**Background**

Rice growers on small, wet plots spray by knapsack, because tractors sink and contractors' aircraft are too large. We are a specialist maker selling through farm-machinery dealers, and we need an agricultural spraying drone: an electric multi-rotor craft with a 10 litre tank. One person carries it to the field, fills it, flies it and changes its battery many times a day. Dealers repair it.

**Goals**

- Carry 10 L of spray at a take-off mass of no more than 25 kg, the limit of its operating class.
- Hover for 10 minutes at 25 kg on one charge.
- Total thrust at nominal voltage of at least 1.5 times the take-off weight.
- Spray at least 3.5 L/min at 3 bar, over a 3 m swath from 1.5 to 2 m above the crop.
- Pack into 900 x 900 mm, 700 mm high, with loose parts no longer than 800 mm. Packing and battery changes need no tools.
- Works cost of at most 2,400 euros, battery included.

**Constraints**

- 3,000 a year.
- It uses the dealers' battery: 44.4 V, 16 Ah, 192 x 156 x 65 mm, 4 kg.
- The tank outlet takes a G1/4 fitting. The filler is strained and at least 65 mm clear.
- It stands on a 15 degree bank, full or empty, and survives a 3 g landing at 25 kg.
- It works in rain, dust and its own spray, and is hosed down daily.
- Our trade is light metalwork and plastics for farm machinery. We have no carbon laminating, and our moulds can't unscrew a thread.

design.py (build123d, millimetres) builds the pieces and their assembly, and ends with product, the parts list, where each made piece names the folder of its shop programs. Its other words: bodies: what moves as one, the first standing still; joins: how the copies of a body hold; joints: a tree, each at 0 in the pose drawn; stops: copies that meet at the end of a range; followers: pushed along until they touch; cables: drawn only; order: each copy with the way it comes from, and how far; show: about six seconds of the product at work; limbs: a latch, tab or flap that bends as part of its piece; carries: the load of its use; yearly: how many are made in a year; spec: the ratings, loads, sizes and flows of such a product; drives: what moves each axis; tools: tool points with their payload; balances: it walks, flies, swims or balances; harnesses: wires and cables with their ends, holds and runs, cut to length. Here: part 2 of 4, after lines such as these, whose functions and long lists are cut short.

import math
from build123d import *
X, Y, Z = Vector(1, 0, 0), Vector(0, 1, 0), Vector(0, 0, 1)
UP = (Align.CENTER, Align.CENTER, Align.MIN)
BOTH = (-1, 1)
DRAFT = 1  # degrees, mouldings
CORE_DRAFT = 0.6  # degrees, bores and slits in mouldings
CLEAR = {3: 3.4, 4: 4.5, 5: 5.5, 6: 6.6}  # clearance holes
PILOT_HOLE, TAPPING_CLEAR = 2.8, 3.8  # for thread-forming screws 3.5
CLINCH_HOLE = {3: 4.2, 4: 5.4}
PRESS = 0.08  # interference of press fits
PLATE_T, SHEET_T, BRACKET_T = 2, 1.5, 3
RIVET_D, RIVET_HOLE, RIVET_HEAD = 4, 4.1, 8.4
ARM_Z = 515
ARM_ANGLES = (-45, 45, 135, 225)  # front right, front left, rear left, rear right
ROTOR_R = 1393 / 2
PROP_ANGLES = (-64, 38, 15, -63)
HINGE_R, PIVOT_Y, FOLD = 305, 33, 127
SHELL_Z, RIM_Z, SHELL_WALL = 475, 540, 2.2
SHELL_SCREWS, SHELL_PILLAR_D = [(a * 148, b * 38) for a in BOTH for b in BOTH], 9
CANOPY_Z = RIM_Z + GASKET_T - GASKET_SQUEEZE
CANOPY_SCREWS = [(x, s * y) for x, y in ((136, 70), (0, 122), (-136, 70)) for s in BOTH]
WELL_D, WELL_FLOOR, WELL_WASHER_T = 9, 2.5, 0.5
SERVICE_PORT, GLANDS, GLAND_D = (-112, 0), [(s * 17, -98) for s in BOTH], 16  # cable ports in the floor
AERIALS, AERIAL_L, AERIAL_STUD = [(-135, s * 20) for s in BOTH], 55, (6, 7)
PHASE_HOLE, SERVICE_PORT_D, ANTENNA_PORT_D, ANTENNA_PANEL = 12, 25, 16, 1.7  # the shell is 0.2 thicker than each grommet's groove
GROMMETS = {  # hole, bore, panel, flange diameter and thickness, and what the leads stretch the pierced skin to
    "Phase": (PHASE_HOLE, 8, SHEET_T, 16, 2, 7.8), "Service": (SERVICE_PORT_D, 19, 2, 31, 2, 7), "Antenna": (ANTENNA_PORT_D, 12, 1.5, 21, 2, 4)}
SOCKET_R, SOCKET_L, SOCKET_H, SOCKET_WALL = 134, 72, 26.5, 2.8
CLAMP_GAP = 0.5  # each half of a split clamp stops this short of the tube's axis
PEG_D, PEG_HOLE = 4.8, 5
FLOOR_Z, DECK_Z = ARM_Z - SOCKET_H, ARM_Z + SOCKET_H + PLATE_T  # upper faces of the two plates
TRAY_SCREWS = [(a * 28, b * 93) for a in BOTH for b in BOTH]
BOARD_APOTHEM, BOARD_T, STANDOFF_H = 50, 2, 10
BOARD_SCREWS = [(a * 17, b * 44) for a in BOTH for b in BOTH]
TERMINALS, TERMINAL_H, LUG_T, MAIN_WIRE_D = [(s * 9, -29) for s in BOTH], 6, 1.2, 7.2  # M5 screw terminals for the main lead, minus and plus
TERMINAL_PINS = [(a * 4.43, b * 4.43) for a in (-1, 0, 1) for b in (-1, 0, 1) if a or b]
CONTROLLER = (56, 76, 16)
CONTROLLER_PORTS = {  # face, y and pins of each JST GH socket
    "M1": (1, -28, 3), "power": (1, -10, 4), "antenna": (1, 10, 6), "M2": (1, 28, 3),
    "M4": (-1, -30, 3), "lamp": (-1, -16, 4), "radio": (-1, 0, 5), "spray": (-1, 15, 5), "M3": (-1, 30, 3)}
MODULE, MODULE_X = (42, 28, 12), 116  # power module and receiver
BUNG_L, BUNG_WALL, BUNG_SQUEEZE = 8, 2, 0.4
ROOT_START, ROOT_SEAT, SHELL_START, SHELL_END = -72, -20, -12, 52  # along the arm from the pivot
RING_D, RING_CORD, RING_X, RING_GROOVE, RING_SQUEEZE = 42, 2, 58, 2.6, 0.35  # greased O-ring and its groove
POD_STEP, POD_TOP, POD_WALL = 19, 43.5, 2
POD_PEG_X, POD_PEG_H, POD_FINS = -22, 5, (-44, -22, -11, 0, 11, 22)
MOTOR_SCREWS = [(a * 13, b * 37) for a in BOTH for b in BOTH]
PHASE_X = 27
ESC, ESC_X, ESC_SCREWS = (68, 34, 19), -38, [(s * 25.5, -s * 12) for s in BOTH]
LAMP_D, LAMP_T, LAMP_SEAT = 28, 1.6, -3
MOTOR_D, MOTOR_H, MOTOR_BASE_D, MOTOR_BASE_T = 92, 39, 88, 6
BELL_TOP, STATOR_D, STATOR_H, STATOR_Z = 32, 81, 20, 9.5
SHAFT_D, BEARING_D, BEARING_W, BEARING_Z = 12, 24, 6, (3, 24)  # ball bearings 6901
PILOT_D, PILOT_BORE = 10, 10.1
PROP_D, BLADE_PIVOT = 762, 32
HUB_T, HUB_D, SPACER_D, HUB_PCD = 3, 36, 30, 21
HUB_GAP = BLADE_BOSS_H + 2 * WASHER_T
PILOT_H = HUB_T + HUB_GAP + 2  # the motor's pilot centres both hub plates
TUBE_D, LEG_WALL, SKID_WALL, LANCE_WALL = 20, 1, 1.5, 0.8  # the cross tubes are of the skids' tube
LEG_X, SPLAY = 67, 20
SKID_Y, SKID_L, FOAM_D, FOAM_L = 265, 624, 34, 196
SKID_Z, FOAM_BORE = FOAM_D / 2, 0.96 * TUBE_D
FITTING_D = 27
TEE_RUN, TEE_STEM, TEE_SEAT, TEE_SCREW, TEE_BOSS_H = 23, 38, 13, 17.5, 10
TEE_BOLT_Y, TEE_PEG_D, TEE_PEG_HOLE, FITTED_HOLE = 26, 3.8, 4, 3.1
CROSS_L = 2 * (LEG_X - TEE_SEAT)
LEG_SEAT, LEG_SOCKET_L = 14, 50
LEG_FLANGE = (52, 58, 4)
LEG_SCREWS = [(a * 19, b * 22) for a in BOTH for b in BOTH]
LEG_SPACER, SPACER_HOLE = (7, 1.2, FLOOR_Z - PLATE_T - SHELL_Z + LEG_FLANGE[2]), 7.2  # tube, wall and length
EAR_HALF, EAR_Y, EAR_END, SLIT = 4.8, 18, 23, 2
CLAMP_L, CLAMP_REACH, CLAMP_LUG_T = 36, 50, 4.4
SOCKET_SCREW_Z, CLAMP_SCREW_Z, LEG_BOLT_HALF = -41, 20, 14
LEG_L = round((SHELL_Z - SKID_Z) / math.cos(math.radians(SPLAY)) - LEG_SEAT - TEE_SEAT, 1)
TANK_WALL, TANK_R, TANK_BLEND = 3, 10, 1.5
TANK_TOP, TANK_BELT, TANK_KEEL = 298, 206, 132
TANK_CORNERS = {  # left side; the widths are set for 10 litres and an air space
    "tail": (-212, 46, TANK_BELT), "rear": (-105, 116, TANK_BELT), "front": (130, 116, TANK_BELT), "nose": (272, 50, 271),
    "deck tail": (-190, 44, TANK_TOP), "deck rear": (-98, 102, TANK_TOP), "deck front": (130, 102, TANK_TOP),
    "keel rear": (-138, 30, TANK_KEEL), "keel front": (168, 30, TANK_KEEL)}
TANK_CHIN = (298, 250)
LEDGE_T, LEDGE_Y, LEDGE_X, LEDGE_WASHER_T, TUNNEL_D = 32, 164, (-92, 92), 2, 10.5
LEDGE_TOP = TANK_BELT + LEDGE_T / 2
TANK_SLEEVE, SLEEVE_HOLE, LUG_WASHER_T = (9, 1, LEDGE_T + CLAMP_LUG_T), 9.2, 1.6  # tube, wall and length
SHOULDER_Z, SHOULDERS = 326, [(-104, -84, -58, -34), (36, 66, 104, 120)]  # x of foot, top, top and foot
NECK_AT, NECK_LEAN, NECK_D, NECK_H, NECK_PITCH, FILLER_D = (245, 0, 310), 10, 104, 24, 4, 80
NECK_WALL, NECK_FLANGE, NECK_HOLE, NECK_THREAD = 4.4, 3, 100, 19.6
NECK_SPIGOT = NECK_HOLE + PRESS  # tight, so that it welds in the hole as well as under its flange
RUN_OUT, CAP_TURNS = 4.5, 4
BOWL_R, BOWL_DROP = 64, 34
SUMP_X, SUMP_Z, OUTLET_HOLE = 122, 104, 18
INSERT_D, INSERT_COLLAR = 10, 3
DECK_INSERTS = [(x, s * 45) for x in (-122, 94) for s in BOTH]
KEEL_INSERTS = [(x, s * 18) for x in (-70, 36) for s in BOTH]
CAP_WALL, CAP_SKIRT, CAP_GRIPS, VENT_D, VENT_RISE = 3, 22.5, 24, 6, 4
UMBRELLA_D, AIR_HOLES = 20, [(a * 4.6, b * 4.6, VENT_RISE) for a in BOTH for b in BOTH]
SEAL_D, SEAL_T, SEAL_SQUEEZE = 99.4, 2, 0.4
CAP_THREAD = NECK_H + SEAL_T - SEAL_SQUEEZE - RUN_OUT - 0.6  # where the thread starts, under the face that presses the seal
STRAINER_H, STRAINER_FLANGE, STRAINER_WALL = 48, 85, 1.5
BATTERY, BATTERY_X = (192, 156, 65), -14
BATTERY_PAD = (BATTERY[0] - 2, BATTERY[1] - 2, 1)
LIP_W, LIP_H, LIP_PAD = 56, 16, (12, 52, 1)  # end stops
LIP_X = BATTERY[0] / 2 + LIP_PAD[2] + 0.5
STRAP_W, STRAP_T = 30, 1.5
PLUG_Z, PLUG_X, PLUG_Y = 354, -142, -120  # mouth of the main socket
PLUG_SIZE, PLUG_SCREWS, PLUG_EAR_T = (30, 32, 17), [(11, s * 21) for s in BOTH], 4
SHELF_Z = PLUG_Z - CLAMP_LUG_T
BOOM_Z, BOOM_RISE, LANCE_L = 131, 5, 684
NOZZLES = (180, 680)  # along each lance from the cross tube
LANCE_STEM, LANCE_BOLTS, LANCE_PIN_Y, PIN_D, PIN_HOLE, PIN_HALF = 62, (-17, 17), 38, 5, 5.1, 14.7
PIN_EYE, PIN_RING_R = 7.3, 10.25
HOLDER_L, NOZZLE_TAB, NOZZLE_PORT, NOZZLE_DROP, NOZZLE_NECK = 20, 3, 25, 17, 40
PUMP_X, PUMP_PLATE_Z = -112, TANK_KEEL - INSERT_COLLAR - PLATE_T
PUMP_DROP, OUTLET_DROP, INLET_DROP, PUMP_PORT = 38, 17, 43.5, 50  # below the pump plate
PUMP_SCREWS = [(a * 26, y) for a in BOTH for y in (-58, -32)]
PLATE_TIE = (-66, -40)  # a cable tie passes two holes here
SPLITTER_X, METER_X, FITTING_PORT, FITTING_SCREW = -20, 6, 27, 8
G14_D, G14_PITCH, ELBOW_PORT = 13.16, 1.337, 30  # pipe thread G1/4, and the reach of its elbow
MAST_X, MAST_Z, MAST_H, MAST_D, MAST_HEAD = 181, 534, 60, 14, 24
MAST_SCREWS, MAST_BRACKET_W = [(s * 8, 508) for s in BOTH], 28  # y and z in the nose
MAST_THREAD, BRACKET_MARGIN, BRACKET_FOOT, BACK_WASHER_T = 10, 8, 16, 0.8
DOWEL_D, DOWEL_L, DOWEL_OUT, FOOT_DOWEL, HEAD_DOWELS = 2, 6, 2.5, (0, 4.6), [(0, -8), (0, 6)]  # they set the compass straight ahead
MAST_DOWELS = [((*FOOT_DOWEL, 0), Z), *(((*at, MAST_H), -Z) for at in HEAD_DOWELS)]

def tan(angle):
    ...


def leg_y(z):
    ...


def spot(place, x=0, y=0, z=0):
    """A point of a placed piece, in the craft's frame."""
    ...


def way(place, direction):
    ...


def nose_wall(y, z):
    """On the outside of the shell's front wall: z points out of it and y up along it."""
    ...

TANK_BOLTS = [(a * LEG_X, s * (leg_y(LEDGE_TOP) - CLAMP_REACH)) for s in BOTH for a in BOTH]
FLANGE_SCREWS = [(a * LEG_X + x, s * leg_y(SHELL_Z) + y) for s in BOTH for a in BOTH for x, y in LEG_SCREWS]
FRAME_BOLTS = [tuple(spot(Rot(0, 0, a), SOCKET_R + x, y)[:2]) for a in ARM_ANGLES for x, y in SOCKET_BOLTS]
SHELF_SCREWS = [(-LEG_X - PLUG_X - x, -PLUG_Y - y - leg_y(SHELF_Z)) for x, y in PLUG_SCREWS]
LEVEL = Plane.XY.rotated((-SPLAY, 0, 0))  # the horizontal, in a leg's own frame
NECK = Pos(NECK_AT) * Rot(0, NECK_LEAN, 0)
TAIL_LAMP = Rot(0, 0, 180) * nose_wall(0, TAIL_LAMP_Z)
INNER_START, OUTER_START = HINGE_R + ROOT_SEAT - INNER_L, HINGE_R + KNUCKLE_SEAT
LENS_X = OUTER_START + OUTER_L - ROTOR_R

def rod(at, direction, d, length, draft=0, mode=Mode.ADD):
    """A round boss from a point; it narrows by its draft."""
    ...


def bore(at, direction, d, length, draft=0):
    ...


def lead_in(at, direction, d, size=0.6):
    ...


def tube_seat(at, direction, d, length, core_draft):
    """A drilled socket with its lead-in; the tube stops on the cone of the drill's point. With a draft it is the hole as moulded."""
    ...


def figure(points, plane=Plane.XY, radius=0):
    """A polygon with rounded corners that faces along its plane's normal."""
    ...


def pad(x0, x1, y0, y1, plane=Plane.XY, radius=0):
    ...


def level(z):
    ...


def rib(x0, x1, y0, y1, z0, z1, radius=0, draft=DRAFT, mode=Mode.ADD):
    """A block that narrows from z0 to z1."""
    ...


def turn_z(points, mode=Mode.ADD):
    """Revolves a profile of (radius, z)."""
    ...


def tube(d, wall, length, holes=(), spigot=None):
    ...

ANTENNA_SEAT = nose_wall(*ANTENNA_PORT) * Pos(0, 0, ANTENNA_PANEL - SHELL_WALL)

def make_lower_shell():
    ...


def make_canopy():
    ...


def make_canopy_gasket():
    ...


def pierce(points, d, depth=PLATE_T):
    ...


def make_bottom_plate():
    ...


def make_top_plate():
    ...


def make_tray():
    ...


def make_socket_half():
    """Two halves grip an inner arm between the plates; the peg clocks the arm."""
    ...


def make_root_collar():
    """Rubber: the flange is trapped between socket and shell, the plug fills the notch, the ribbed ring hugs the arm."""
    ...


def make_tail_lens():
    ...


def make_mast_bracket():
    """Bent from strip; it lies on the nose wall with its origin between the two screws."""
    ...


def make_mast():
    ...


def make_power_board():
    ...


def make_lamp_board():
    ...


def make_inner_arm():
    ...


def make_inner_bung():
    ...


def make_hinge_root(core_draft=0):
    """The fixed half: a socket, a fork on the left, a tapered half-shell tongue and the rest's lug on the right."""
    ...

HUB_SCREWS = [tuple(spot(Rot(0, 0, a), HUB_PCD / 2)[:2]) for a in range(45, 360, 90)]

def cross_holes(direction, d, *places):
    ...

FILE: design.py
def up_leg(z):
    """How far along a leg a height lies."""
    return round((z - SKID_Z) / math.cos(math.radians(SPLAY)) - TEE_SEAT, 1)


END_BOLT = TEE_BOLT_Y - TEE_SEAT
LEG_HOLES = cross_holes(Y, FITTED_HOLE, END_BOLT) + cross_holes(Y, TEE_PEG_HOLE, up_leg(BOOM_Z))
LEG_HOLES += cross_holes(X, CLEAR[3], up_leg(LEDGE_TOP) + CLAMP_SCREW_Z, up_leg(SHELF_Z) + CLAMP_SCREW_Z, LEG_L + LEG_SEAT + SOCKET_SCREW_Z)
SKID_HOLES = cross_holes(X, TEE_PEG_HOLE, SKID_L / 2 - LEG_X, SKID_L / 2 + LEG_X)
CROSS_HOLES = cross_holes(X, FITTED_HOLE, END_BOLT, CROSS_L - END_BOLT)
CROSS_HOLES += cross_holes(Y.rotate(Axis.Z, BOOM_RISE - SPLAY), FITTED_HOLE, *(CROSS_L / 2 + x for x in LANCE_BOLTS))
LANCE_HOLES, LANCE_SPIGOT = cross_holes(X, PIN_HOLE, LANCE_PIN_Y - TEE_SEAT), (0, LANCE_STEM - TEE_SEAT)


def make_leg():
    return tube(TUBE_D, LEG_WALL, LEG_L, LEG_HOLES)


def make_skid():
    return tube(TUBE_D, SKID_WALL, SKID_L, SKID_HOLES)


def make_cross_tube():
    return tube(TUBE_D, SKID_WALL, CROSS_L, CROSS_HOLES)


def make_lance():
    return tube(TUBE_D, LANCE_WALL, LANCE_L, LANCE_HOLES, LANCE_SPIGOT)


def make_leg_spacer():
    """Takes a flange screw's preload past the plastic of socket and shell."""
    return tube(*LEG_SPACER)


def make_tank_sleeve():
    """Takes a tank bolt's preload past the hollow ledge and the clamp's lug."""
    return tube(*TANK_SLEEVE)


def make_skid_sleeve():
    return tube(FOAM_D, (FOAM_D - FOAM_BORE) / 2, FOAM_L)


def make_tee_half():
    """Two halves clamp a tube along x and the end of another along y; each takes the thread of the screw that passes the other."""
    with BuildPart() as tee:
        rod((-TEE_RUN, 0, 0), X, FITTING_D, 2 * TEE_RUN)
        rod((0, 0, 0), Y, FITTING_D - 0.6, TEE_STEM)
        rib(-TEE_RUN, TEE_RUN, -FITTING_D, TEE_STEM, CLAMP_GAP, FITTING_D, mode=Mode.INTERSECT)
        extrude(figure([(-21, 8), (21, 8), (21, 19), (12, TEE_STEM - 3), (-12, TEE_STEM - 3), (-21, 19)], level(CLAMP_GAP)), 2.8)
        for s in BOTH:
            rod((s * TEE_SCREW, TEE_SCREW, CLAMP_GAP), Z, 9.4, TEE_BOSS_H - CLAMP_GAP, DRAFT)
        rod((0, TEE_BOLT_Y, TUBE_D / 2), Z, 8, LEG_BOLT_HALF - TUBE_D / 2, 5)
        bore((0, TEE_BOLT_Y, LEG_BOLT_HALF), -Z, FITTED_HOLE + 0.1, 5, CORE_DRAFT)  # a steel bolt keeps the stem's tube from turning
        bore((TEE_SCREW, TEE_SCREW, TEE_BOSS_H), -Z, TAPPING_CLEAR + 0.2, TEE_BOSS_H, CORE_DRAFT)
        bore((-TEE_SCREW, TEE_SCREW, 0), Z, PILOT_HOLE, TEE_BOSS_H)
        bore((-TEE_RUN, 0, 0), X, TUBE_D, 2 * TEE_RUN)
        bore((0, TEE_SEAT, 0), Y, TUBE_D, TEE_STEM)
        bore((0, 0, 0), Y, TUBE_D - 2.4, TEE_SEAT)
        rod((0, 0, TUBE_D / 2 + 0.5), -Z, TEE_PEG_D, 2.5, DRAFT)  # a peg sets the tee's place on the other
    return tee.part


def make_lance_socket(core_draft=0):
    """Two bolts through the cross tube shut its slit collar. The lance stands in the stem behind a detent pin, and pulls out for transport."""
    with BuildPart() as socket:
        rod((-TEE_RUN, 0, 0), X, FITTING_D, 2 * TEE_RUN)
        rod((0, 0, 0), Y, FITTING_D - 0.4, LANCE_STEM)
        rod((0, LANCE_STEM, 0), -Y, FITTING_D + 1.6, 6)
        rod((-PIN_HALF, LANCE_PIN_Y, 0), X, 11, 2 * PIN_HALF)
        for x in LANCE_BOLTS:
            for s in BOTH:
                rod((x, 0, s * TUBE_D / 2), Z * s, 8, LEG_BOLT_HALF - TUBE_D / 2, 5)
        bore((TEE_RUN, 0, 0), -X, TUBE_D, 2 * TEE_RUN, core_draft)
        extrude(figure([(-TEE_RUN, -SLIT / 2), (TEE_RUN, -SLIT / 2 - 0.5), (TEE_RUN, SLIT / 2 + 0.5), (-TEE_RUN, SLIT / 2)], Plane.XZ), FITTING_D, mode=Mode.SUBTRACT)
        tube_seat((0, LANCE_STEM, 0), -Y, TUBE_D, LANCE_STEM - TEE_SEAT, core_draft)
        bore((0, TEE_SEAT, 0), -Y, TUBE_D - 6, TEE_SEAT, DRAFT)
        if not core_draft:
            bore((-PIN_HALF, LANCE_PIN_Y, 0), X, PIN_HOLE, 2 * PIN_HALF)
            pierce([(x, 0, -LEG_BOLT_HALF) for x in LANCE_BOLTS], FITTED_HOLE, 2 * LEG_BOLT_HALF)
    return socket.part


def slit_collar(z0, z1):
    """A collar for a gear tube with two ears toward +y, narrowing from z0 to z1."""
    grow = abs(z1 - z0) * tan(CORE_DRAFT)
    rod((0, 0, z0), Z * (z1 - z0), FITTING_D - 1 + 2 * grow, abs(z1 - z0), CORE_DRAFT)
    rib(-EAR_HALF - grow, EAR_HALF + grow, 6, EAR_END + grow, z0, z1, radius=1.5, draft=CORE_DRAFT)


def ear_face(z, z1):
    """Half the width over a slit collar's ears at height z."""
    return EAR_HALF + abs(z1 - z) * tan(CORE_DRAFT)


def make_leg_socket(core_draft=0):
    """z runs up the leg, from where its axis meets the shell's floor. The collar takes out the play; the leg hangs on a cross bolt."""
    width, length, thick = LEG_FLANGE
    flat = LEG_BOLT_HALF + (8 - SOCKET_SCREW_Z) * tan(CORE_DRAFT)
    with BuildPart() as socket:
        slit_collar(8, -LEG_SOCKET_L)
        rib(-flat, flat, -4, 4, 8, -LEG_SOCKET_L, draft=CORE_DRAFT)
        for s in BOTH:
            loft([pad(s * 9, s * (width / 2 - 1), -1.8, 1.8), pad(s * 9, s * 12, -1.2, 1.2, level(-34))], ruled=True)
        split(bisect_by=LEVEL, keep=Keep.BOTTOM)
        loft([pad(-width / 2, width / 2, -length / 2, length / 2, LEVEL, 6), pad(0.1 - width / 2, width / 2 - 0.1, 1.8 - length / 2, length / 2 - 0.3, LEVEL.offset(-thick), 6)], ruled=True)
        tube_seat((0, 0, -LEG_SOCKET_L), Z, TUBE_D, LEG_SOCKET_L - LEG_SEAT, core_draft)
        bore((0, 0, -LEG_SEAT), Z, TUBE_D - 5, 3, 5)
        bore((0, 0, 3 - LEG_SEAT), Z, TUBE_D, 24, -DRAFT)
        rib(-2.8, 2.8, 5, EAR_END - 2, 8, 3 - LEG_SEAT, radius=1, mode=Mode.SUBTRACT)
        rib(-SLIT / 2 - 0.4, SLIT / 2 + 0.4, 5, EAR_END + 3, -LEG_SOCKET_L, -LEG_SEAT, draft=CORE_DRAFT, mode=Mode.SUBTRACT)
        bore((-10, EAR_Y, SOCKET_SCREW_Z), X, CLEAR[3], 20)
        if not core_draft:
            bore((-flat, 0, SOCKET_SCREW_Z), X, CLEAR[3], 2 * flat)
        for point in LEG_SCREWS:
            bore(LEVEL.from_local_coords(point), -LEVEL.z_dir, SPACER_HOLE, thick)
    return socket.part


def leg_collar():
    """The outside of a collar that is cross-bolted to a leg."""
    flat = LEG_BOLT_HALF + (10 + CLAMP_SCREW_Z) * tan(CORE_DRAFT)
    slit_collar(-10, CLAMP_L)
    rib(-flat, flat, -4, 4, -10, CLAMP_SCREW_Z + 6, draft=CORE_DRAFT)


def leg_collar_bores(core_draft):
    bore((0, 0, -10), Z, TUBE_D, CLAMP_L + 10, core_draft)
    lead_in((0, 0, CLAMP_L), -Z, TUBE_D)
    rib(-SLIT / 2 - 0.5, SLIT / 2 + 0.5, 5, EAR_END + 3, CLAMP_L, -10, draft=CORE_DRAFT, mode=Mode.SUBTRACT)
    bore((-10, EAR_Y, CLAMP_SCREW_Z), X, CLEAR[3], 20)
    if not core_draft:
        bore((-TUBE_D, 0, CLAMP_SCREW_Z), X, CLEAR[3], 2 * TUBE_D)


def make_leg_clamp(core_draft=0):
    """A slit collar with a level lug that carries the tank."""
    with BuildPart() as clamp:
        leg_collar()
        for s in BOTH:
            loft([pad(s * 5.6, s * 8.8, -20, -6, level(2)), pad(s * 5.8, s * 8.6, -38, -6, level(16)), pad(s * 6.1, s * 8.3, -10, -6, level(CLAMP_L - 2))], ruled=True)
        split(bisect_by=LEVEL, keep=Keep.TOP)
        loft([pad(-12, 12, -CLAMP_REACH - 12, 0, LEVEL, 8), pad(-11.7, 11.7, -CLAMP_REACH - 11.7, 0, LEVEL.offset(CLAMP_LUG_T), 8)], ruled=True)
        leg_collar_bores(core_draft)
        bore(LEVEL.from_local_coords((0, -CLAMP_REACH)), LEVEL.z_dir, SLEEVE_HOLE, CLAMP_LUG_T)
    return clamp.part


def make_plug_bracket(core_draft=0):
    """A slit collar with a level shelf for the main socket, behind the leg and well clear of the battery."""
    (x, outer), (_, inner) = SHELF_SCREWS
    outline = [(-8, -11), (x - 22, inner - 6), (x + 8, inner - 6), (x + 8, outer + 8), (-8, outer + 8)]
    with BuildPart() as bracket:
        leg_collar()
        loft([pad(8, 46, -4, -0.6, level(-2)), pad(8, 14, -3.6, -1, level(15))], ruled=True)
        split(bisect_by=LEVEL, keep=Keep.TOP)
        loft([figure(outline, LEVEL, 6), figure([(px - math.copysign(0.2, px), min(py, outer + 6.2)) for px, py in outline], LEVEL.offset(CLAMP_LUG_T), 6)], ruled=True)
        leg_collar_bores(core_draft)
        for point in SHELF_SCREWS:
            bore(LEVEL.from_local_coords(point), LEVEL.z_dir, CLEAR[3], CLAMP_LUG_T)
    return bracket.part


def make_nozzle_holder(core_draft=0):
    with BuildPart() as holder:
        slit_collar(-HOLDER_L / 2, HOLDER_L / 2)
        bore((0, 0, -HOLDER_L / 2), Z, TUBE_D, HOLDER_L, core_draft)
        lead_in((0, 0, -HOLDER_L / 2), Z, TUBE_D)
        rib(-SLIT / 2 - 0.2, SLIT / 2 + 0.2, 5, EAR_END + 3, HOLDER_L / 2, -HOLDER_L / 2, draft=CORE_DRAFT, mode=Mode.SUBTRACT)
        bore((-10, EAR_Y, 0), X, CLEAR[3], 20)
    return holder.part


# ---------------------------------------------------------------- tank

def faceted(facets, inside, radius, wall):
    """A convex body with rounded edges, bounded by planes through three points each."""
    with BuildPart() as form:
        with Locations(inside):
            Box(900, 900, 900)
        for a, b, c in ([Vector(p) for p in facet] for facet in facets):
            normal = (b - a).cross(c - a)
            split(bisect_by=Plane(a, z_dir=normal * normal.dot(a - Vector(inside))).offset(-radius), keep=Keep.BOTTOM)
        offset(amount=radius - wall, kind=Kind.ARC)
    return form.part


def across(a, b):
    """A facet that runs straight across the craft through two points of (x, z)."""
    return (a[0], 0, a[-1]), (b[0], 0, b[-1]), (a[0], 1, a[-1])


def along(a, b):
    """A facet that runs straight along the craft through two points of (y, z)."""
    return (0, *a[-2:]), (0, *b[-2:]), (1, *a[-2:])


def paired(facets):
    return [[(x, s * y, z) for x, y, z in facet] for facet in facets for s in BOTH]


def tank_form(wall=0):
    """The tank's outside, or with a wall its inside."""
    c = TANK_CORNERS
    flat = lambda z: across((0, z), (1, z))
    hull = [flat(TANK_TOP), flat(TANK_KEEL), across(c["tail"], c["deck tail"]), across(c["tail"], c["keel rear"]), across(c["keel front"], TANK_CHIN),
            across(TANK_CHIN, (c["nose"][0], TANK_TOP)),
            *paired([along(c["rear"], c["deck rear"]), along(c["rear"], c["keel rear"]), (c["tail"], c["rear"], c["deck tail"]), (c["tail"], c["rear"], c["keel rear"]),
                     (c["front"], c["nose"], c["deck front"]), (c["front"], c["nose"], c["keel front"])])]
    ledge = [flat(LEDGE_TOP), flat(LEDGE_TOP - LEDGE_T), *paired([along((LEDGE_Y, 0), (LEDGE_Y, 1))]), across((-135, 0), (-135, 1)), across((135, 0), (135, 1)),
             *paired([((x, LEDGE_Y, 0), (x, LEDGE_Y, 1), (1.4 * x, c["rear"][1], 0)) for x in LEDGE_X])]
    bowl = [(-20, -80), (20, -80), (BOWL_R + 1, -BOWL_DROP - 3), (BOWL_R - 4, -NECK_FLANGE), (-20, -NECK_FLANGE)]
    sump = [(-20, SUMP_Z), (19, SUMP_Z), (28, TANK_KEEL + 12), (-20, TANK_KEEL + 12)]
    with BuildPart() as form:
        add(faceted(hull, (0, 0, TANK_BELT), TANK_R, wall))
        add(faceted(ledge, (0, 0, TANK_BELT), 14, wall))
        fillet(form.edges(Select.NEW), TANK_BLEND + wall)
        for x0, x1, x2, x3 in SHOULDERS:  # pillars that stiffen the sides and guide the battery in
            foot = TANK_BELT - 6
            shoulder = faceted([flat(SHOULDER_Z), flat(foot), across((x0 - 6, foot), (x1, SHOULDER_Z)), across((x3, foot), (x2, SHOULDER_Z)),
                                along((128, foot), (110, SHOULDER_Z)), along((48, foot), (91, SHOULDER_Z))], ((x1 + x2) / 2, 100, TANK_TOP), 8, wall)
            add([shoulder, shoulder.mirror(Plane.XZ)])
            fillet(form.edges(Select.NEW), TANK_BLEND + wall)
        for place, profile in ((NECK, bowl), (Pos(SUMP_X, 0, 0), sump)):
            with BuildSketch(Plane(place * Plane.XZ.location)):
                add(figure(profile, radius=5))
                if wall:
                    offset(amount=-wall)
                split(bisect_by=Plane.YZ)
            revolve(axis=Axis(place.position, way(place, Z)))
            fillet(form.edges(Select.NEW), TANK_BLEND + wall)
        for x, y in TANK_BOLTS:  # waisted tunnels for the bolts, walled like the rest
            for s in BOTH:
                bore((x, y, TANK_BELT), Z * s, TUNNEL_D + 2 * wall, LEDGE_T / 2, -NECK_LEAN - 1)
    return form.part


def make_tank():
    with BuildPart() as tank:
        add(tank_form())
        add(tank_form(TANK_WALL), mode=Mode.SUBTRACT)
        bore(spot(NECK, z=-NECK_FLANGE), way(NECK, -Z), NECK_HOLE, TANK_WALL + 1)
        bore((SUMP_X, 0, SUMP_Z), Z, OUTLET_HOLE, TANK_WALL + 1)
        for x, y in DECK_INSERTS:
            bore((x, y, TANK_TOP), -Z, INSERT_D, TANK_WALL + 1)
        for x, y in KEEL_INSERTS:
            bore((x, y, TANK_KEEL), Z, INSERT_D, TANK_WALL + 1)
    return tank.part


def make_filler_neck():  # spin-welded on, as the tank's mould can't release a thread
    r, inside, spout, foot = NECK_D / 2, NECK_D / 2 - NECK_WALL, SEAL_D / 2 - 0.3, -NECK_FLANGE - TANK_WALL
    with BuildPart() as neck:
        turn_z([(inside + 0.2, foot), (NECK_HOLE / 2 - 0.3, foot), (NECK_HOLE / 2, foot + 0.5), (NECK_SPIGOT / 2, -NECK_FLANGE), (r + NECK_FLANGE, -NECK_FLANGE), (r + NECK_FLANGE - 0.05, 0), (r, 0),
                (r, NECK_THREAD), (spout, NECK_THREAD + 1), (spout - 0.2, NECK_H), (FILLER_D / 2, NECK_H), (FILLER_D / 2 + 0.1, NECK_H - NECK_FLANGE), (inside - 0.2, NECK_THREAD - 1)])
    return neck.part


def make_tank_cap():  # this thread, the neck's and the arm locks' are cut, not moulded
    """The origin is in the face that presses the seal."""
    r = NECK_D / 2 + CAP_WALL
    with BuildPart() as cap:
        rod((0, 0, -CAP_SKIRT), Z, 2 * r + 1, CAP_SKIRT + CAP_WALL, DRAFT)
        fillet(cap.edges().group_by(Axis.Z)[-1], 2)
        with BuildPart(mode=Mode.PRIVATE) as grip:
            rib(r - 2, r + 4, -1.8, 1.8, -CAP_SKIRT, 0, radius=1)
        with PolarLocations(0, CAP_GRIPS):
            add(grip.part)
        with BuildSketch(level(CAP_WALL)):  # a rim and three spokes round the vent
            Circle(r - 8)
            Circle(r - 10, mode=Mode.SUBTRACT)
            with PolarLocations(29, 3, 60):
                Rectangle(34, 2)
        extrude(amount=1.5)
        rod((0, 0, CAP_WALL), Z, 30, VENT_RISE, 10)
        bore((0, 0, 0), Z, 25, VENT_RISE, 10)
        bore((0, 0, VENT_RISE), Z, VENT_D, CAP_WALL)
        pierce(AIR_HOLES, 2, CAP_WALL)
        bore((0, 0, 0), -Z, SEAL_D, SEAL_T)
        bore((0, 0, -SEAL_T), -Z, SEAL_D, RUN_OUT, -DRAFT)
        bore((0, 0, -RUN_OUT), -Z, NECK_D, CAP_SKIRT)
        bore((0, 0, -CAP_THREAD), -Z, NECK_D + 0.4, CAP_SKIRT - CAP_THREAD, -8)
    return cap.part


def make_cap_seal():
    return tube(SEAL_D + PRESS, (SEAL_D + PRESS - STRAINER_FLANGE - 1) / 2, SEAL_T)


def make_strainer():
    r, foot, w = FILLER_D / 2 - 0.5, FILLER_D / 2 - 6, STRAINER_WALL
    with BuildPart() as strainer:
        turn_z([(0, -STRAINER_H), (foot, -STRAINER_H), (r, 0), (STRAINER_FLANGE / 2, 0), (STRAINER_FLANGE / 2, w), (r - w, w), (foot - w, w - STRAINER_H), (0, w - STRAINER_H)])
        with BuildSketch(level(-STRAINER_H)):
            for y in range(-24, 25, 3):
                length = math.sqrt((foot - 4) ** 2 - y ** 2) - 2
                with Locations((length / 2 + 1.5, y), (-length / 2 - 1.5, y)):
                    Rectangle(length, 1.2)
        extrude(amount=w, mode=Mode.SUBTRACT)
    return strainer.part


def battery_plate_plan(tab):
    """The plate's outline, with the tabs for its lips reaching so far from the battery's middle."""
    half, side = BATTERY[0] / 2 + 22, BATTERY[1] / 2
    horn = [(STRAP_W / 2 + 2, side), (STRAP_W / 2 + 8, side + 6), (STRAP_W / 2 + 16, side + 6), (STRAP_W / 2 + 22, side)]  # the strap lies between two
    outline = [(-half, 56), (24 - half, side), *((-x, y) for x, y in reversed(horn)), *horn, (half - 12, side), (half, side - 12)]
    with BuildSketch() as plan:
        add(figure([(BATTERY_X + x, y) for x, y in outline] + [(BATTERY_X + x, -y) for x, y in reversed(outline)], radius=5))
        for s in BOTH:
            with Locations((BATTERY_X + s * (LIP_X + 14), 0)):
                RectangleRounded(40, LIP_W + 6, 1, mode=Mode.SUBTRACT)
        with Locations((BATTERY_X, 0)):
            Rectangle(2 * tab, LIP_W)
        for s in BOTH:
            with Locations((BATTERY_X, s * 36)):
                with GridLocations(17, 0, 8, 1):
                    SlotOverall(62, 7, rotation=s * 55, mode=Mode.SUBTRACT)
            with Locations((BATTERY_X, s * (side - 7))):
                with GridLocations(116, 0, 2, 1):
                    SlotOverall(STRAP_W + 3, 3.5, mode=Mode.SUBTRACT)
        with Locations(DECK_INSERTS):
            Circle(CLEAR[4] / 2, mode=Mode.SUBTRACT)
    return plan.sketch


def make_battery_plate():
    """A lip is bent up at each end, so that the pack can't slide from under its strap."""
    knee = LIP_X - PLATE_T
    with BuildPart() as plate:
        extrude(battery_plate_plan(knee), PLATE_T)
        with BuildSketch(Plane.XZ.shift_origin((BATTERY_X, 0, 0))):
            with Locations((knee, 2 * PLATE_T)):
                Circle(2 * PLATE_T)
                Circle(PLATE_T, mode=Mode.SUBTRACT)
                Rectangle(2 * PLATE_T, 2 * PLATE_T, align=(Align.MIN, Align.MAX), mode=Mode.INTERSECT)
            add(pad(LIP_X, LIP_X + PLATE_T, 2 * PLATE_T, LIP_H + PLATE_T))
            mirror(about=Plane.YZ)
        extrude(amount=LIP_W / 2, both=True)
    return plate.part


def mat(length, width, thick):
    with BuildPart() as piece:
        with BuildSketch():
            RectangleRounded(length, width, 4)
        extrude(amount=thick)
    return piece.part


def make_battery_pad():
    """Keeps the cells off the slots' edges."""
    return mat(*BATTERY_PAD)


def make_lip_pad():
    return mat(*LIP_PAD)


FITTING_SCREWS = [(x + s * FITTING_SCREW, 0) for x in (SPLITTER_X, METER_X) for s in BOTH]


def make_pump_plate():
    with BuildPart() as plate:
        extrude(figure([(PUMP_X - 36, -68), (PUMP_X + 36, -68), (PUMP_X + 66, -27), (KEEL_INSERTS[-1][0] + 10, -27), (KEEL_INSERTS[-1][0] + 10, 27), (PUMP_X - 36, 27)], radius=8), PLATE_T)
        extrude(pad(PUMP_X - 26, PUMP_X + 26, -20, 17, radius=8), PLATE_T, mode=Mode.SUBTRACT)
        pierce(KEEL_INSERTS + [(PUMP_X + x, y) for x, y in PUMP_SCREWS], CLEAR[4])
        pierce(FITTING_SCREWS + [(PLATE_TIE[0] + s * 4, PLATE_TIE[1]) for s in BOTH], CLEAR[3])
    return plate.part


# ---------------------------------------------------------------- bought units

def make_motor_base():
    with BuildPart() as base:
        rod((0, 0, 0), Z, MOTOR_BASE_D, MOTOR_BASE_T)
        rod((0, 0, 0), Z, BEARING_D + 8, BEARING_Z[1] + BEARING_W)
        bore((0, 0, 0), Z, BEARING_D - 3, MOTOR_H)
        bore((0, 0, 0), Z, BEARING_D, BEARING_Z[0] + BEARING_W)
        bore((0, 0, BEARING_Z[1]), Z, BEARING_D, BEARING_W)
        pierce(MOTOR_SCREWS, 4, MOTOR_BASE_T)
        pierce([(PHASE_X, 0)], PHASE_HOLE + 5, MOTOR_BASE_T)
    return base.part


def make_motor_stator():
    with BuildPart() as stator:
        with BuildSketch(level(STATOR_Z)):
            Circle(STATOR_D / 2)
            with PolarLocations(STATOR_D / 2 - 2, 36):
                Rectangle(8, 1.6, mode=Mode.SUBTRACT)
            Circle(BEARING_D / 2 + 4, mode=Mode.SUBTRACT)
        extrude(amount=STATOR_H)
    return stator.part


def make_motor_bearing():
    with BuildPart() as bearing:
        add(tube(BEARING_D, (BEARING_D - SHAFT_D) / 2, BEARING_W))
        for z in (0, BEARING_W - 0.4):
            turn_z([(8, z), (10.2, z), (10.2, z + 0.4), (8, z + 0.4)], Mode.SUBTRACT)
    return bearing.part


def make_motor_bell():
    """The steel ring with its 42 magnets."""
    with BuildPart() as bell:
        turn_z([(MOTOR_D / 2 - 2.2, MOTOR_BASE_T + 1), (MOTOR_D / 2, MOTOR_BASE_T + 1), (MOTOR_D / 2, BELL_TOP), (MOTOR_D / 2 - 2.2, BELL_TOP)])
        with Locations((0, 0, STATOR_Z)):
            with PolarLocations(STATOR_D / 2 + 2.1, 42):
                Box(3.2, 5, STATOR_H, align=UP)
    return bell.part


def make_motor_top():
    """The bell's cover with the shaft, its retaining collar and the propeller's pilot."""
    r, shaft, top = MOTOR_D / 2, SHAFT_D / 2 - 0.02, BEARING_Z[1] + BEARING_W
    with BuildPart() as cover:
        turn_z([(0, 1), (7.5, 1), (7.5, BEARING_Z[0] - 0.05), (shaft, BEARING_Z[0] - 0.05), (shaft, top), (7.5, top), (7.5, BELL_TOP - 1), (15, BELL_TOP - 1), (15, BELL_TOP),
                (r, BELL_TOP), (r - 2, BELL_TOP + 2), (HUB_D / 2 + 6, MOTOR_H - 3.5), (HUB_D / 2, MOTOR_H), (PILOT_D / 2, MOTOR_H), (PILOT_D / 2, MOTOR_H + PILOT_H - 0.5),
                (PILOT_D / 2 - 0.6, MOTOR_H + PILOT_H), (0, MOTOR_H + PILOT_H)])
        with BuildSketch(level(BELL_TOP + 1)):  # fan pockets
            with PolarLocations(34, 9):
                RectangleRounded(14, 11, 3)
        extrude(amount=5, mode=Mode.SUBTRACT)
        for x, y in HUB_SCREWS:
            bore((x, y, MOTOR_H), -Z, 3, 7.5)
    return cover.part


def case(size, radius=3):
    """A potted or boxed module on its mounting tape."""
    with BuildPart() as box:
        with BuildSketch():
            RectangleRounded(size[0], size[1], radius)
        extrude(amount=size[2])
        chamfer(box.edges().group_by(Axis.Z)[-1], 0.8)
    return box.part


def make_speed_controller():
    with BuildPart() as controller:
        add(case(ESC))
        pierce(ESC_SCREWS, 3, 7)
    return controller.part


def make_module():
    return case(MODULE)


def make_flight_controller():
    with BuildPart() as controller:
        add(case(CONTROLLER))
        for face, y, pins in CONTROLLER_PORTS.values():
            with Locations((face * CONTROLLER[0] / 2, y, CONTROLLER[2] / 2)):
                Box(6.6, 1.25 * pins + 1.8, 4.6, mode=Mode.SUBTRACT)
    return controller.part


def make_antenna():
    with BuildPart() as antenna:
        turn_z([(0, 0), (22, 0), (31, 4), (31, 9), (24, 14), (0, 15)])
        fillet(antenna.edges().filter_by(GeomType.CIRCLE).filter_by(lambda e: e.radius > 23), 3)
        pierce(HEAD_DOWELS, DOWEL_D + 0.1, DOWEL_OUT + 0.5)
    return antenna.part


def make_aerial():
    """A whip that hangs from the floor by its hollow stud."""
    d, length = AERIAL_STUD
    with BuildPart() as aerial:
        turn_z([(0, length), (d / 2, length), (d / 2, 0), (5, 0), (5, -8), (3, -14), (2.2, -AERIAL_L), (0, -AERIAL_L)])
        fillet(aerial.edges().group_by(Axis.Z)[0], 1.8)
    return aerial.part


def make_battery():
    with BuildPart() as battery:
        Box(*BATTERY, align=UP)
        fillet(battery.edges(), 5)
    return battery.part


def make_battery_strap():
    side, top, under = BATTERY[1] / 2, BATTERY[2], PLATE_T + BATTERY_PAD[2]
    with BuildPart() as strap:
        with BuildSketch(Plane.YZ) as loop:
            with Locations((0, (top - under) / 2)):
                Rectangle(2 * (side + STRAP_T), top + under + 2 * STRAP_T)
                Rectangle(2 * side, top + under, mode=Mode.SUBTRACT)
            fillet(loop.vertices().group_by(Axis.Y)[-2], 5)
            fillet(loop.vertices().group_by(Axis.Y)[-1], 5 + STRAP_T)
        extrude(amount=STRAP_W / 2, both=True)
        extrude(pad(-STRAP_W / 2 - 3, STRAP_W / 2 + 3, -50, -34, level(top), 3), 4)  # buckle
    return strap.part


def make_main_terminal():
    with BuildPart() as terminal:
        add(case((10.6, 10.6, TERMINAL_H), 1))
        for x, y in TERMINAL_PINS:
            rod((x, y, 0), -Z, 1.5, BOARD_T + 0.5)
        pierce([(0, 0)], 5, TERMINAL_H)
    return terminal.part

def make_main_socket():
    """The mouth faces -x."""
    length, width, height = PLUG_SIZE
    with BuildPart() as socket:
        extrude(pad(-width / 2, width / 2, 0, height, Plane.YZ, 3), length)
        with BuildSketch():
            with Locations((PLUG_SCREWS[0][0], 0)):
                SlotCenterToCenter(2 * PLUG_SCREWS[1][1], 9, rotation=90)
        extrude(amount=PLUG_EAR_T)
        extrude(pad(2 - width / 2, width / 2 - 2, 2, height - 2, Plane.YZ, 2), 12, mode=Mode.SUBTRACT)
        pierce(PLUG_SCREWS, CLEAR[3], PLUG_EAR_T)
    return socket.part


def make_battery_plug():
    length, width, height = PLUG_SIZE
    with BuildPart() as plug:
        extrude(pad(-width / 2, width / 2, 0, height, Plane.YZ, 3), -length)
        extrude(pad(2 - (width + PRESS) / 2, (width + PRESS) / 2 - 2, 2, height - 2, Plane.YZ, 2), 11.5)
    return plug.part


def push_in_port(at, direction, hose, length):
    """A push-in port from a point out to its collar; the hose ends at the collar's face."""
    rod(at, direction, hose + 8, length - 3)
    rod(at, direction, hose + 4, length)


def make_pump():
    """Head, crank case and motor stator, hanging from z = 0; the shaft lies along y."""
    z = -PUMP_DROP
    with BuildPart() as pump:
        extrude(pad(-32, 32, z - 33, z + 33, Plane.XZ.offset(-18), 12), 38)
        rod((0, -20, z), -Y, 62, 46)
        extrude(pad(-33, 33, -65, -25, radius=5), -12)
        for x in (-23, 23):
            for dz in (-24, 24):
                rod((x, 18, z + dz), Y, 7, 3)  # the head's screws
        bore((0, -66, z), Y, 8, 26)
        bore((0, -40, z), Y, 30, 14)  # crank case
        for drop in (OUTLET_DROP, INLET_DROP):
            push_in_port((0, 0, -drop), X, 12, PUMP_PORT)
            bore((0, 0, -drop), X, 8, PUMP_PORT)
        bore((0, -5, z + 4), Y, 48, 10)  # diaphragm chamber
        for x, y in PUMP_SCREWS:
            bore((x, y, 0), -Z, 4, 10)
    return pump.part


def make_pump_rotor():
    z = -PUMP_DROP
    with BuildPart() as rotor:
        rod((0, -66.2, z), -Y, 60, 38)
        chamfer(rotor.edges().group_by(Axis.Y)[0], 4)
        rod((0, -67, z), Y, 7.94, 28)
        rod((1.5, -39.8, z), Y, 22, 8)  # eccentric bearing
    return rotor.part


def hanger(drop):
    """The foot by which a fitting hangs under the pump plate."""
    extrude(pad(-FITTING_SCREW - 4, FITTING_SCREW + 4, -4.5, 4.5, radius=3), -drop)
    for s in BOTH:
        bore((s * FITTING_SCREW, 0, 0), -Z, 3, 8)


def make_hose_tee():
    at = (0, 0, -OUTLET_DROP)
    with BuildPart() as tee:
        hanger(OUTLET_DROP)
        for direction, hose in ((-X, 12), (Y, 8), (-Y, 8)):
            push_in_port(at, direction, hose, FITTING_PORT)
        for direction, d in ((-X, 8), (Y, 5.5), (-Y, 5.5)):
            bore(at, direction, d, FITTING_PORT)
    return tee.part


def make_flow_meter():
    at = Vector(0, 0, -INLET_DROP)
    with BuildPart() as meter:
        hanger(INLET_DROP)
        rod(at - Z * 13, Z, 34, 28)
        for s in BOTH:
            push_in_port(at, X * s, 12, FITTING_PORT)
        bore(at - X * FITTING_PORT, X, 8, 2 * FITTING_PORT)
    return meter.part


ELBOW_DROP = SUMP_Z - INSERT_COLLAR - PUMP_PLATE_Z + INLET_DROP


def make_outlet_elbow():
    at = (0, 0, -ELBOW_DROP)
    with BuildPart() as elbow:
        with BuildSketch():
            RegularPolygon(8, 6, major_radius=False)
        extrude(amount=-5.5)
        rod((0, 0, 0), Z, G14_D, 7)
        rod((0, 0, -5.5), -Z, 21, ELBOW_DROP + 5.5)
        push_in_port(at, -X, 12, ELBOW_PORT)
        bore((0, 0, 7), -Z, 8.4, ELBOW_DROP + 11.5)
        bore(at, -X, 8, ELBOW_PORT)
    return elbow.part


def make_outlet_bush():
    with BuildPart() as piece:
        turn_z([(G14_D / 2, 0), (12.5, 0), (12.5, INSERT_COLLAR), (OUTLET_HOLE / 2, INSERT_COLLAR), (OUTLET_HOLE / 2, 8), (G14_D / 2, 8)])
    return piece.part


def make_tank_insert():
    """Blind and welded on by its collar, so that the tank stays tight; the collar spaces the plate off the wall."""
    with BuildPart() as insert:
        turn_z([(0, -11), (INSERT_D / 2, -11), (INSERT_D / 2, -INSERT_COLLAR), (8, -INSERT_COLLAR), (8, 0), (2, 0), (2, -9.5), (0, -9.5)])
    return insert.part


def nozzle_body(ports):
    """Hangs by its tab from the origin; the hose runs along y, and the anti-drip valve stands out along x."""
    at, face = Vector(0, 0, -NOZZLE_DROP), ear_face(0, HOLDER_L / 2) + 0.05
    with BuildPart() as body:
        rod((0, 0, -7), -Z, 22, NOZZLE_NECK - 7)
        extrude(pad(-5, 5, -12, 4.5, Plane.YZ.offset(face), 3), NOZZLE_TAB)
        rod((0, 0, -NOZZLE_NECK), -Z, 18, 8)
        rod(at - Z * 8, X, 18, 18)
        rod(at - Z * 8 + X * 18, X, 25, 11)
        for s in ports:
            push_in_port(at, Y * s, 8, NOZZLE_PORT)
        for s in ports:
            bore(at, Y * s, 5.5, NOZZLE_PORT)
        bore(at + Z * 4, -Z, 8, NOZZLE_NECK)
        bore((0, 0, 0), X, CLEAR[3], 12)
    return body.part


def make_through_nozzle():
    return nozzle_body(BOTH)


def make_end_nozzle():
    return nozzle_body([-1])


def make_nozzle_cap():
    """A winged cap with the filter and flat-fan tip."""
    with BuildPart() as cap:
        rod((0, 0, 0), -Z, 27, 14)
        extrude(pad(-20, 20, -2.5, 2.5, radius=2), -12)
        rod((0, 0, -14), -Z, 12, 5, 15)
        bore((0, 0, 0), -Z, 18, 8)
        bore((0, 0, 0), -Z, 6, 16)
        bore((0, 0, 0), -Z, 1.5, 19)
    return cap.part


def make_vent_valve():
    """The umbrella lies inside the cap over its air holes: suction lifts it, and liquid presses it shut. The bead keeps it on its seat."""
    r, rim = VENT_D / 2, UMBRELLA_D / 2
    with BuildPart() as vent:
        turn_z([(0, -2.2), (r, -2.2), (rim, -0.4), (rim, 0.1), (rim - 1, 0.1), (r, -0.8), (r, CAP_WALL), (r + 0.8, CAP_WALL), (r - 1, CAP_WALL + 3), (0, CAP_WALL + 3)])
    return vent.part


def make_tube_plug(wall):
    inner = TUBE_D / 2 - wall
    ribs = [point for z in (-9, -6, -3) for point in ((inner + 0.25, z), (inner + 0.25, z + 1), (inner - 0.3, z + 1))]
    with BuildPart() as plug:
        turn_z([(0, 0), (inner - 1.5, 0), (inner - 1.5, -11), (inner - 0.5, -11), *ribs, (inner, 0), (TUBE_D / 2, 0), (TUBE_D / 2, 2), (inner, 3), (0, 3)])
    return plug.part


def make_grommet(hole, inside, panel, flange, lip, pierced):
    r, inner, outer = hole / 2, inside / 2, flange / 2
    with BuildPart() as grommet:
        turn_z([(pierced / 2, lip), (outer, lip), (outer, 0), (r, 0), (r, -panel), (outer, -panel), (outer, -panel - lip), (inner, -panel - lip),
                (inner, lip - 0.8), (pierced / 2, lip - 0.8)])
        fillet(grommet.edges().filter_by(GeomType.CIRCLE).group_by(SortBy.RADIUS)[-1], 0.4 * lip)
    return grommet.part


def make_gland():
    with BuildPart() as gland:
        add(make_thin_nut(8, 19, 5))
        turn_z([(5, -7), (GLAND_D / 2, -7), (GLAND_D / 2, 10), (9, 10), (9, 20), (6.5, 23), (MAIN_WIRE_D / 2, 23), (MAIN_WIRE_D / 2, 10), (5, 10)])
        with Locations((0, 0, 10)):
            add(make_thin_nut(GLAND_D, 19, 7))
    return gland.part


def make_detent_pin():
    """A sprung ball near its tip keeps it in."""
    with BuildPart() as pin:
        turn_z([(0, -36), (PIN_D / 2 - 0.8, -36), (PIN_D / 2, -34.5), (PIN_D / 2, 0), (4, 0), (4, 2), (0, 2)])
        extrude(pad(-3, 3, 1, 10, Plane.YZ, 1.5), 1.5, both=True)
        bore((-2, 0, PIN_EYE), X, 2.4, 4)
        with Locations((PIN_D / 2 - 0.55, 0, -31)):
            Sphere(1)
    return pin.part


def make_pin_ring():
    with BuildPart() as ring:
        Torus(PIN_RING_R, 0.75)
    return ring.part


def make_lock_ring():
    with BuildPart() as ring:
        Torus((RING_D + RING_CORD) / 2, RING_CORD / 2)
    return ring.part


# ---------------------------------------------------------------- standard parts

def key_socket(top, flats, depth):
    with BuildSketch(level(top)) as hexagon:
        RegularPolygon(flats / 2, 6, major_radius=False)
    extrude(hexagon.sketch, -depth, mode=Mode.SUBTRACT)


def make_cap_screw(d, length):  # ISO 4762
    head, key = {3: (5.5, 2.5), 4: (7, 3), 5: (8.5, 4), 6: (10, 5)}[d]
    with BuildPart() as screw:
        turn_z([(0, -length), (0.38 * d, -length), (d / 2, 0.12 * d - length), (d / 2, 0), (head / 2, 0), (head / 2, 0.9 * d), (0.45 * head, d), (0, d)])
        key_socket(d, key, 0.55 * d)
    return screw.part


def make_button_screw(d, length):  # ISO 7380
    with BuildPart() as screw:
        turn_z([(0, -length), (0.38 * d, -length), (d / 2, 0.12 * d - length), (d / 2, 0), (0.95 * d, 0), (0.95 * d, 0.08 * d), (0.8 * d, 0.3 * d), (0.42 * d, 0.55 * d), (0, 0.55 * d)])
        key_socket(0.55 * d, {3: 2, 4: 2.5, 5: 3}[d], 0.35 * d)
    return screw.part


def make_blind_rivet(grip):  # ISO 15977
    """As set, with the stump of its mandrel."""
    r, head, back = RIVET_D / 2, RIVET_HEAD / 2, -grip - 0.1
    with BuildPart() as rivet:
        turn_z([(0, 0.5), (1.2, 0.5), (1.2, 1.7), (2.7, 1.4), (head, 0.6), (head, 0), (r, 0), (r, back),
                (2.9, back - 1), (2.9, back - 2), (r, back - 4.4), (1, back - 5.6), (0, back - 5.6)])
    return rivet.part


def make_sunk_rivet(grip):
    """As set: its tail is rolled over low and smooth, as the harness slides across it."""
    r, head = RIVET_D / 2, RIVET_HEAD / 2
    with BuildPart() as rivet:
        turn_z([(0, 0.15), (head, 0.15), (head, 0), (r, (r - head) / tan(60)), (r, -grip - 0.1), (3, -grip - 0.3), (3, -grip - 0.7), (2.4, -grip - 1.1),
                (1.4, -grip - 0.8), (1.4, 1 - grip), (0, 1 - grip)])
    return rivet.part


def make_tapping_screw(d, length):
    with BuildPart() as screw:
        turn_z([(0, -length), (0.1 * d, -length), (d / 2, 0.8 * d - length), (d / 2, 0), (0.94 * d, 0), (0.94 * d, 0.48 * d), (0.64 * d, 0.83 * d), (0, 0.83 * d)])
    return screw.part


def make_locknut(d):  # ISO 10511
    flats, body, height = {3: (5.5, 2.4, 4), 4: (7, 3.2, 5), 5: (8, 4.7, 6.2), 6: (10, 5.2, 7)}[d]
    with BuildPart() as nut:
        with BuildSketch():
            RegularPolygon(flats / 2, 6, major_radius=False)
        extrude(amount=body)
        rod((0, 0, body), Z, 0.94 * flats, height - body, 15)
        bore((0, 0, 0), Z, d, height)
    return nut.part


def make_thin_nut(d, flats, height):
    with BuildPart() as nut:
        with BuildSketch():
            RegularPolygon(flats / 2, 6, major_radius=False)
            Circle(d / 2, mode=Mode.SUBTRACT)
        extrude(amount=height)
    return nut.part


def make_dowel():  # ISO 2338
    with BuildPart() as dowel:
        Cylinder(DOWEL_D / 2, DOWEL_L, align=UP)
        chamfer(dowel.edges().filter_by(GeomType.CIRCLE), 0.2)
    return dowel.part


def make_clinch_nut(d):
    outer, height = {3: (6.3, 1.5), 4: (7.9, 2)}[d]
    with BuildPart() as nut:
        turn_z([(d / 2, -0.9), (CLINCH_HOLE[d] / 2, -0.9), (CLINCH_HOLE[d] / 2, 0), (outer / 2, 0), (outer / 2, height), (d / 2, height)])
    return nut.part


def make_washer(inner, outer, thickness):
    return tube(outer, (outer - inner) / 2, thickness)


# ---------------------------------------------------------------- places

FLIP, OUTWARD, SIDEWAYS = Rot(180, 0, 0), Plane.YZ.location, Rot(-90, 0, 0)  # these turn z to -z, to x and to y
HALVES = (Location(), FLIP)
ARMS = [Pos(0, 0, ARM_Z) * Rot(0, 0, a) for a in ARM_ANGLES]
HINGES = [arm * Pos(HINGE_R, 0, 0) for arm in ARMS]
PODS = [arm * Pos(ROTOR_R, 0, 0) for arm in ARMS]
LENSES = [pod * Pos(LENS_X, 0, 0) * OUTWARD for pod in PODS]
LAMPS = [lens * Pos(0, 0, LAMP_SEAT - LAMP_T) for lens in (*LENSES, TAIL_LAMP)]
MOTORS = [pod * Pos(0, 0, POD_TOP + SHEET_T) for pod in PODS]
HUBS = [motor * Pos(0, 0, MOTOR_H) * Rot(0, 0, p - a) for motor, p, a in zip(MOTORS, PROP_ANGLES, ARM_ANGLES)]
BLADES = [hub * Rot(0, 0, a) * Pos(BLADE_PIVOT, 0, HUB_T + HUB_GAP / 2) for hub in HUBS for a in (0, 180)]


def on_side(x, side, z, tilt=SPLAY):
    return Pos(x, side * leg_y(z), z) * Rot(0, 0, 90 - 90 * side) * Rot(tilt, 0, 0)


def on_legs(z):
    """Right rear, right front, left rear, left front."""
    return [on_side(a * LEG_X, s, z) for s in BOTH for a in BOTH]


def outboard(place):
    """Turns z along the craft, so that a screw's head faces away from the other leg."""
    return place * Rot(0, math.copysign(90, place.position.X * way(place, X)[0]), 0)


LEG_SOCKETS, LEG_CLAMPS = on_legs(SHELL_Z), [*on_legs(LEDGE_TOP), on_legs(SHELF_Z)[0]]
EARS = [*((p * Pos(0, EAR_Y, SOCKET_SCREW_Z), ear_face(SOCKET_SCREW_Z - 3, -LEG_SOCKET_L)) for p in LEG_SOCKETS),
        *((p * Pos(0, EAR_Y, CLAMP_SCREW_Z), ear_face(CLAMP_SCREW_Z, CLAMP_L)) for p in LEG_CLAMPS)]
EARS = [(outboard(p), half + 0.03) for p, half in EARS]
LEG_BOLTS = [outboard(p * Pos(0, 0, SOCKET_SCREW_Z)) for p in LEG_SOCKETS] + [outboard(p * Pos(0, 0, CLAMP_SCREW_Z)) for p in LEG_CLAMPS]
LEG_BOLTS[-1] *= FLIP  # the main socket stands on the other side
LANCES = [on_side(0, s, BOOM_Z, BOOM_RISE) for s in BOTH]
TEES = [*(p * Rot(90, 0, 0) for p in on_legs(SKID_Z)),
        *(Plane(p.position, way(p, Z), Vector(way(p, Z)).cross(X * -p.position.X)).location for p in on_legs(BOOM_Z))]
TEE_HALVES = [tee * Rot(0, a, 0) for tee in TEES for a in (0, 180)]
TEE_BOLTS = [tee * Pos(0, TEE_BOLT_Y, 0) for tee in TEES] + [lance * Pos(x, 0, 0) for lance in LANCES for x in LANCE_BOLTS]
LANCE_PINS = [lance * Pos(PIN_HALF, LANCE_PIN_Y, 0) * OUTWARD for lance in LANCES]
SKID_ENDS = [Pos(a * SKID_L / 2, s * SKID_Y, SKID_Z) * Rot(0, 90 * a, 0) for s in BOTH for a in BOTH]
HOLDERS = [lance * Pos(0, y, 0) for y in NOZZLES for lance in LANCES]
SPRAYERS = [holder * Pos(0, 0, -EAR_Y) * Rot(-BOOM_RISE, 0, 0) for holder in HOLDERS]
HOLDER_HALF = ear_face(0, HOLDER_L / 2) + 0.05
PUMP = Pos(PUMP_X, 0, PUMP_PLATE_Z)
PLUG = Pos(PLUG_X, PLUG_Y, PLUG_Z)
CAP = NECK * Pos(0, 0, NECK_H + SEAL_T - SEAL_SQUEEZE)
BRACKET_BACKS = [nose_wall(*p) * Pos(0, 0, -SHELL_WALL - 0.03) * FLIP for p in MAST_SCREWS]
BOARD_Z = FLOOR_Z - PLATE_T + STANDOFF_H
TERMINAL_Z = BOARD_Z + BOARD_T + TERMINAL_H
INNER_BUNG, OUTER_BUNG = HINGE_R + ROOT_SEAT, ROTOR_R + POD_PEG_X + PEG_D / 2 + BUNG_L  # their flat faces, along the arm


def copies(piece, places):
    return [place * piece for place in places]


def at_height(points, z, turn=Location()):
    return [Pos(x, y, z) * turn for x, y in points]


def on_each(frames, *places):
    return [frame * place for frame in frames for place in places]


if __name__ == "__main__":
    assembly = Compound(children=[
        Pos(0, 0, FLOOR_Z - PLATE_T) * make_bottom_plate(),  # Bottom plate-1
        Pos(0, 0, DECK_Z - PLATE_T) * make_top_plate(),  # Top plate-1
        Pos(0, 0, DECK_Z) * make_tray(),  # Tray-1
        Location() * make_lower_shell(),  # Lower shell-1
        Pos(0, 0, RIM_Z) * make_canopy_gasket(),  # Canopy gasket-1
        Pos(0, 0, CANOPY_Z) * make_canopy(),  # Canopy-1
        *copies(make_washer(3.2, 7, WELL_WASHER_T), at_height(CANOPY_SCREWS, DECK_Z + WELL_FLOOR)),  # Sealing washer
        *copies(make_cap_screw(3, 8), at_height(CANOPY_SCREWS, DECK_Z + WELL_FLOOR + WELL_WASHER_T)),  # Canopy screw
        *copies(make_cap_screw(3, 8), at_height(TRAY_SCREWS, DECK_Z + SHEET_T)),  # Tray screw
        *copies(make_clinch_nut(3), at_height(CANOPY_SCREWS + TRAY_SCREWS, DECK_Z - PLATE_T, FLIP)),  # Top plate nut
        *copies(make_clinch_nut(4), at_height(FLANGE_SCREWS, FLOOR_Z)),  # Bottom plate nut
        *copies(make_clinch_nut(3), at_height(SHELL_SCREWS, FLOOR_Z)),  # Shell nut
        *copies(make_washer(3.2, 9, BACK_WASHER_T), at_height(SHELL_SCREWS, SHELL_Z, FLIP)),  # Shell washer
        *copies(make_cap_screw(3, 16), at_height(SHELL_SCREWS, SHELL_Z - BACK_WASHER_T, FLIP)),  # Shell screw
        *copies(make_socket_half(), on_each(ARMS, *(Pos(SOCKET_R, 0, 0) * half for half in HALVES))),  # Socket half
        *copies(make_cap_screw(4, 60), at_height(FRAME_BOLTS, DECK_Z)),  # Frame bolt
        *copies(make_clinch_nut(4), at_height(FRAME_BOLTS, FLOOR_Z - PLATE_T, FLIP)),  # Frame nut
        *copies(make_root_collar(), on_each(ARMS, Pos(SOCKET_R + SOCKET_L / 2, 0, 0) * OUTWARD)),  # Root collar
        *copies(make_gland(), at_height(GLANDS, SHELL_Z, FLIP)),  # Main gland
        *copies(make_thin_nut(GLAND_D, 22, 5), at_height(GLANDS, SHELL_Z + SHELL_WALL)),  # Gland nut
        *copies(make_aerial(), at_height(AERIALS, SHELL_Z)),  # Aerial
        *copies(make_thin_nut(6, 10, 3), at_height(AERIALS, SHELL_Z + SHELL_WALL)),  # Aerial nut
        Pos(*SERVICE_PORT, SHELL_Z) * FLIP * make_grommet(*GROMMETS["Service"]),  # Service grommet-1
        ANTENNA_SEAT * make_grommet(*GROMMETS["Antenna"]),  # Antenna grommet-1
        Pos(0, 0, BOARD_Z) * make_power_board(),  # Power board-1
        *copies(make_washer(3, CLINCH_HOLE[3], STANDOFF_H), at_height(BOARD_SCREWS, FLOOR_Z - PLATE_T)),  # Board standoff
        *copies(make_button_screw(3, 8), at_height(BOARD_SCREWS, BOARD_Z + BOARD_T)),  # Board screw
        *copies(make_main_terminal(), at_height(TERMINALS, BOARD_Z + BOARD_T)),  # Main terminal
        *copies(make_button_screw(5, 6), at_height(TERMINALS, TERMINAL_Z + LUG_T)),  # Terminal screw
        Pos(0, 0, DECK_Z + SHEET_T) * make_flight_controller(),  # Flight controller-1
        Pos(MODULE_X, 0, DECK_Z) * make_module(),  # Power module-1
        Pos(-MODULE_X, 0, DECK_Z) * make_module(),  # Receiver-1
        TAIL_LAMP * make_tail_lens(),  # Tail lens-1
        *copies(make_lamp_board(), LAMPS[:4]),  # Lamp board
        LAMPS[4] * make_lamp_board(),  # Status board-1
        nose_wall(0, MAST_SCREWS[0][1]) * make_mast_bracket(),  # Mast bracket-1
        *copies(make_washer(3.2, 9, BACK_WASHER_T), BRACKET_BACKS),  # Bracket washer
        *copies(make_button_screw(3, 12), on_each(BRACKET_BACKS, Pos(0, 0, BACK_WASHER_T))),  # Bracket screw
        *copies(make_locknut(3), [nose_wall(*p) * Pos(0, 0, BRACKET_T) for p in MAST_SCREWS]),  # Bracket nut
        Pos(MAST_X, 0, MAST_Z) * make_mast(),  # Mast-1
        Pos(MAST_X, 0, MAST_Z - BRACKET_T) * FLIP * make_cap_screw(4, 10),  # Mast screw-1
        *copies(make_dowel(), [Pos(MAST_X, 0, MAST_Z) * Plane(Vector(at) - inward * DOWEL_OUT, z_dir=inward).location for at, inward in MAST_DOWELS]),  # Mast dowel
        Pos(MAST_X, 0, MAST_Z + MAST_H) * make_antenna(),  # Antenna-1

        *copies(make_inner_arm(), on_each(ARMS, Pos(INNER_START, 0, 0) * OUTWARD)),  # Inner arm
        *copies(make_inner_bung(), on_each(ARMS, Pos(INNER_BUNG, 0, 0) * OUTWARD * FLIP)),  # Inner bung
        *copies(make_hinge_root(), HINGES),  # Hinge root
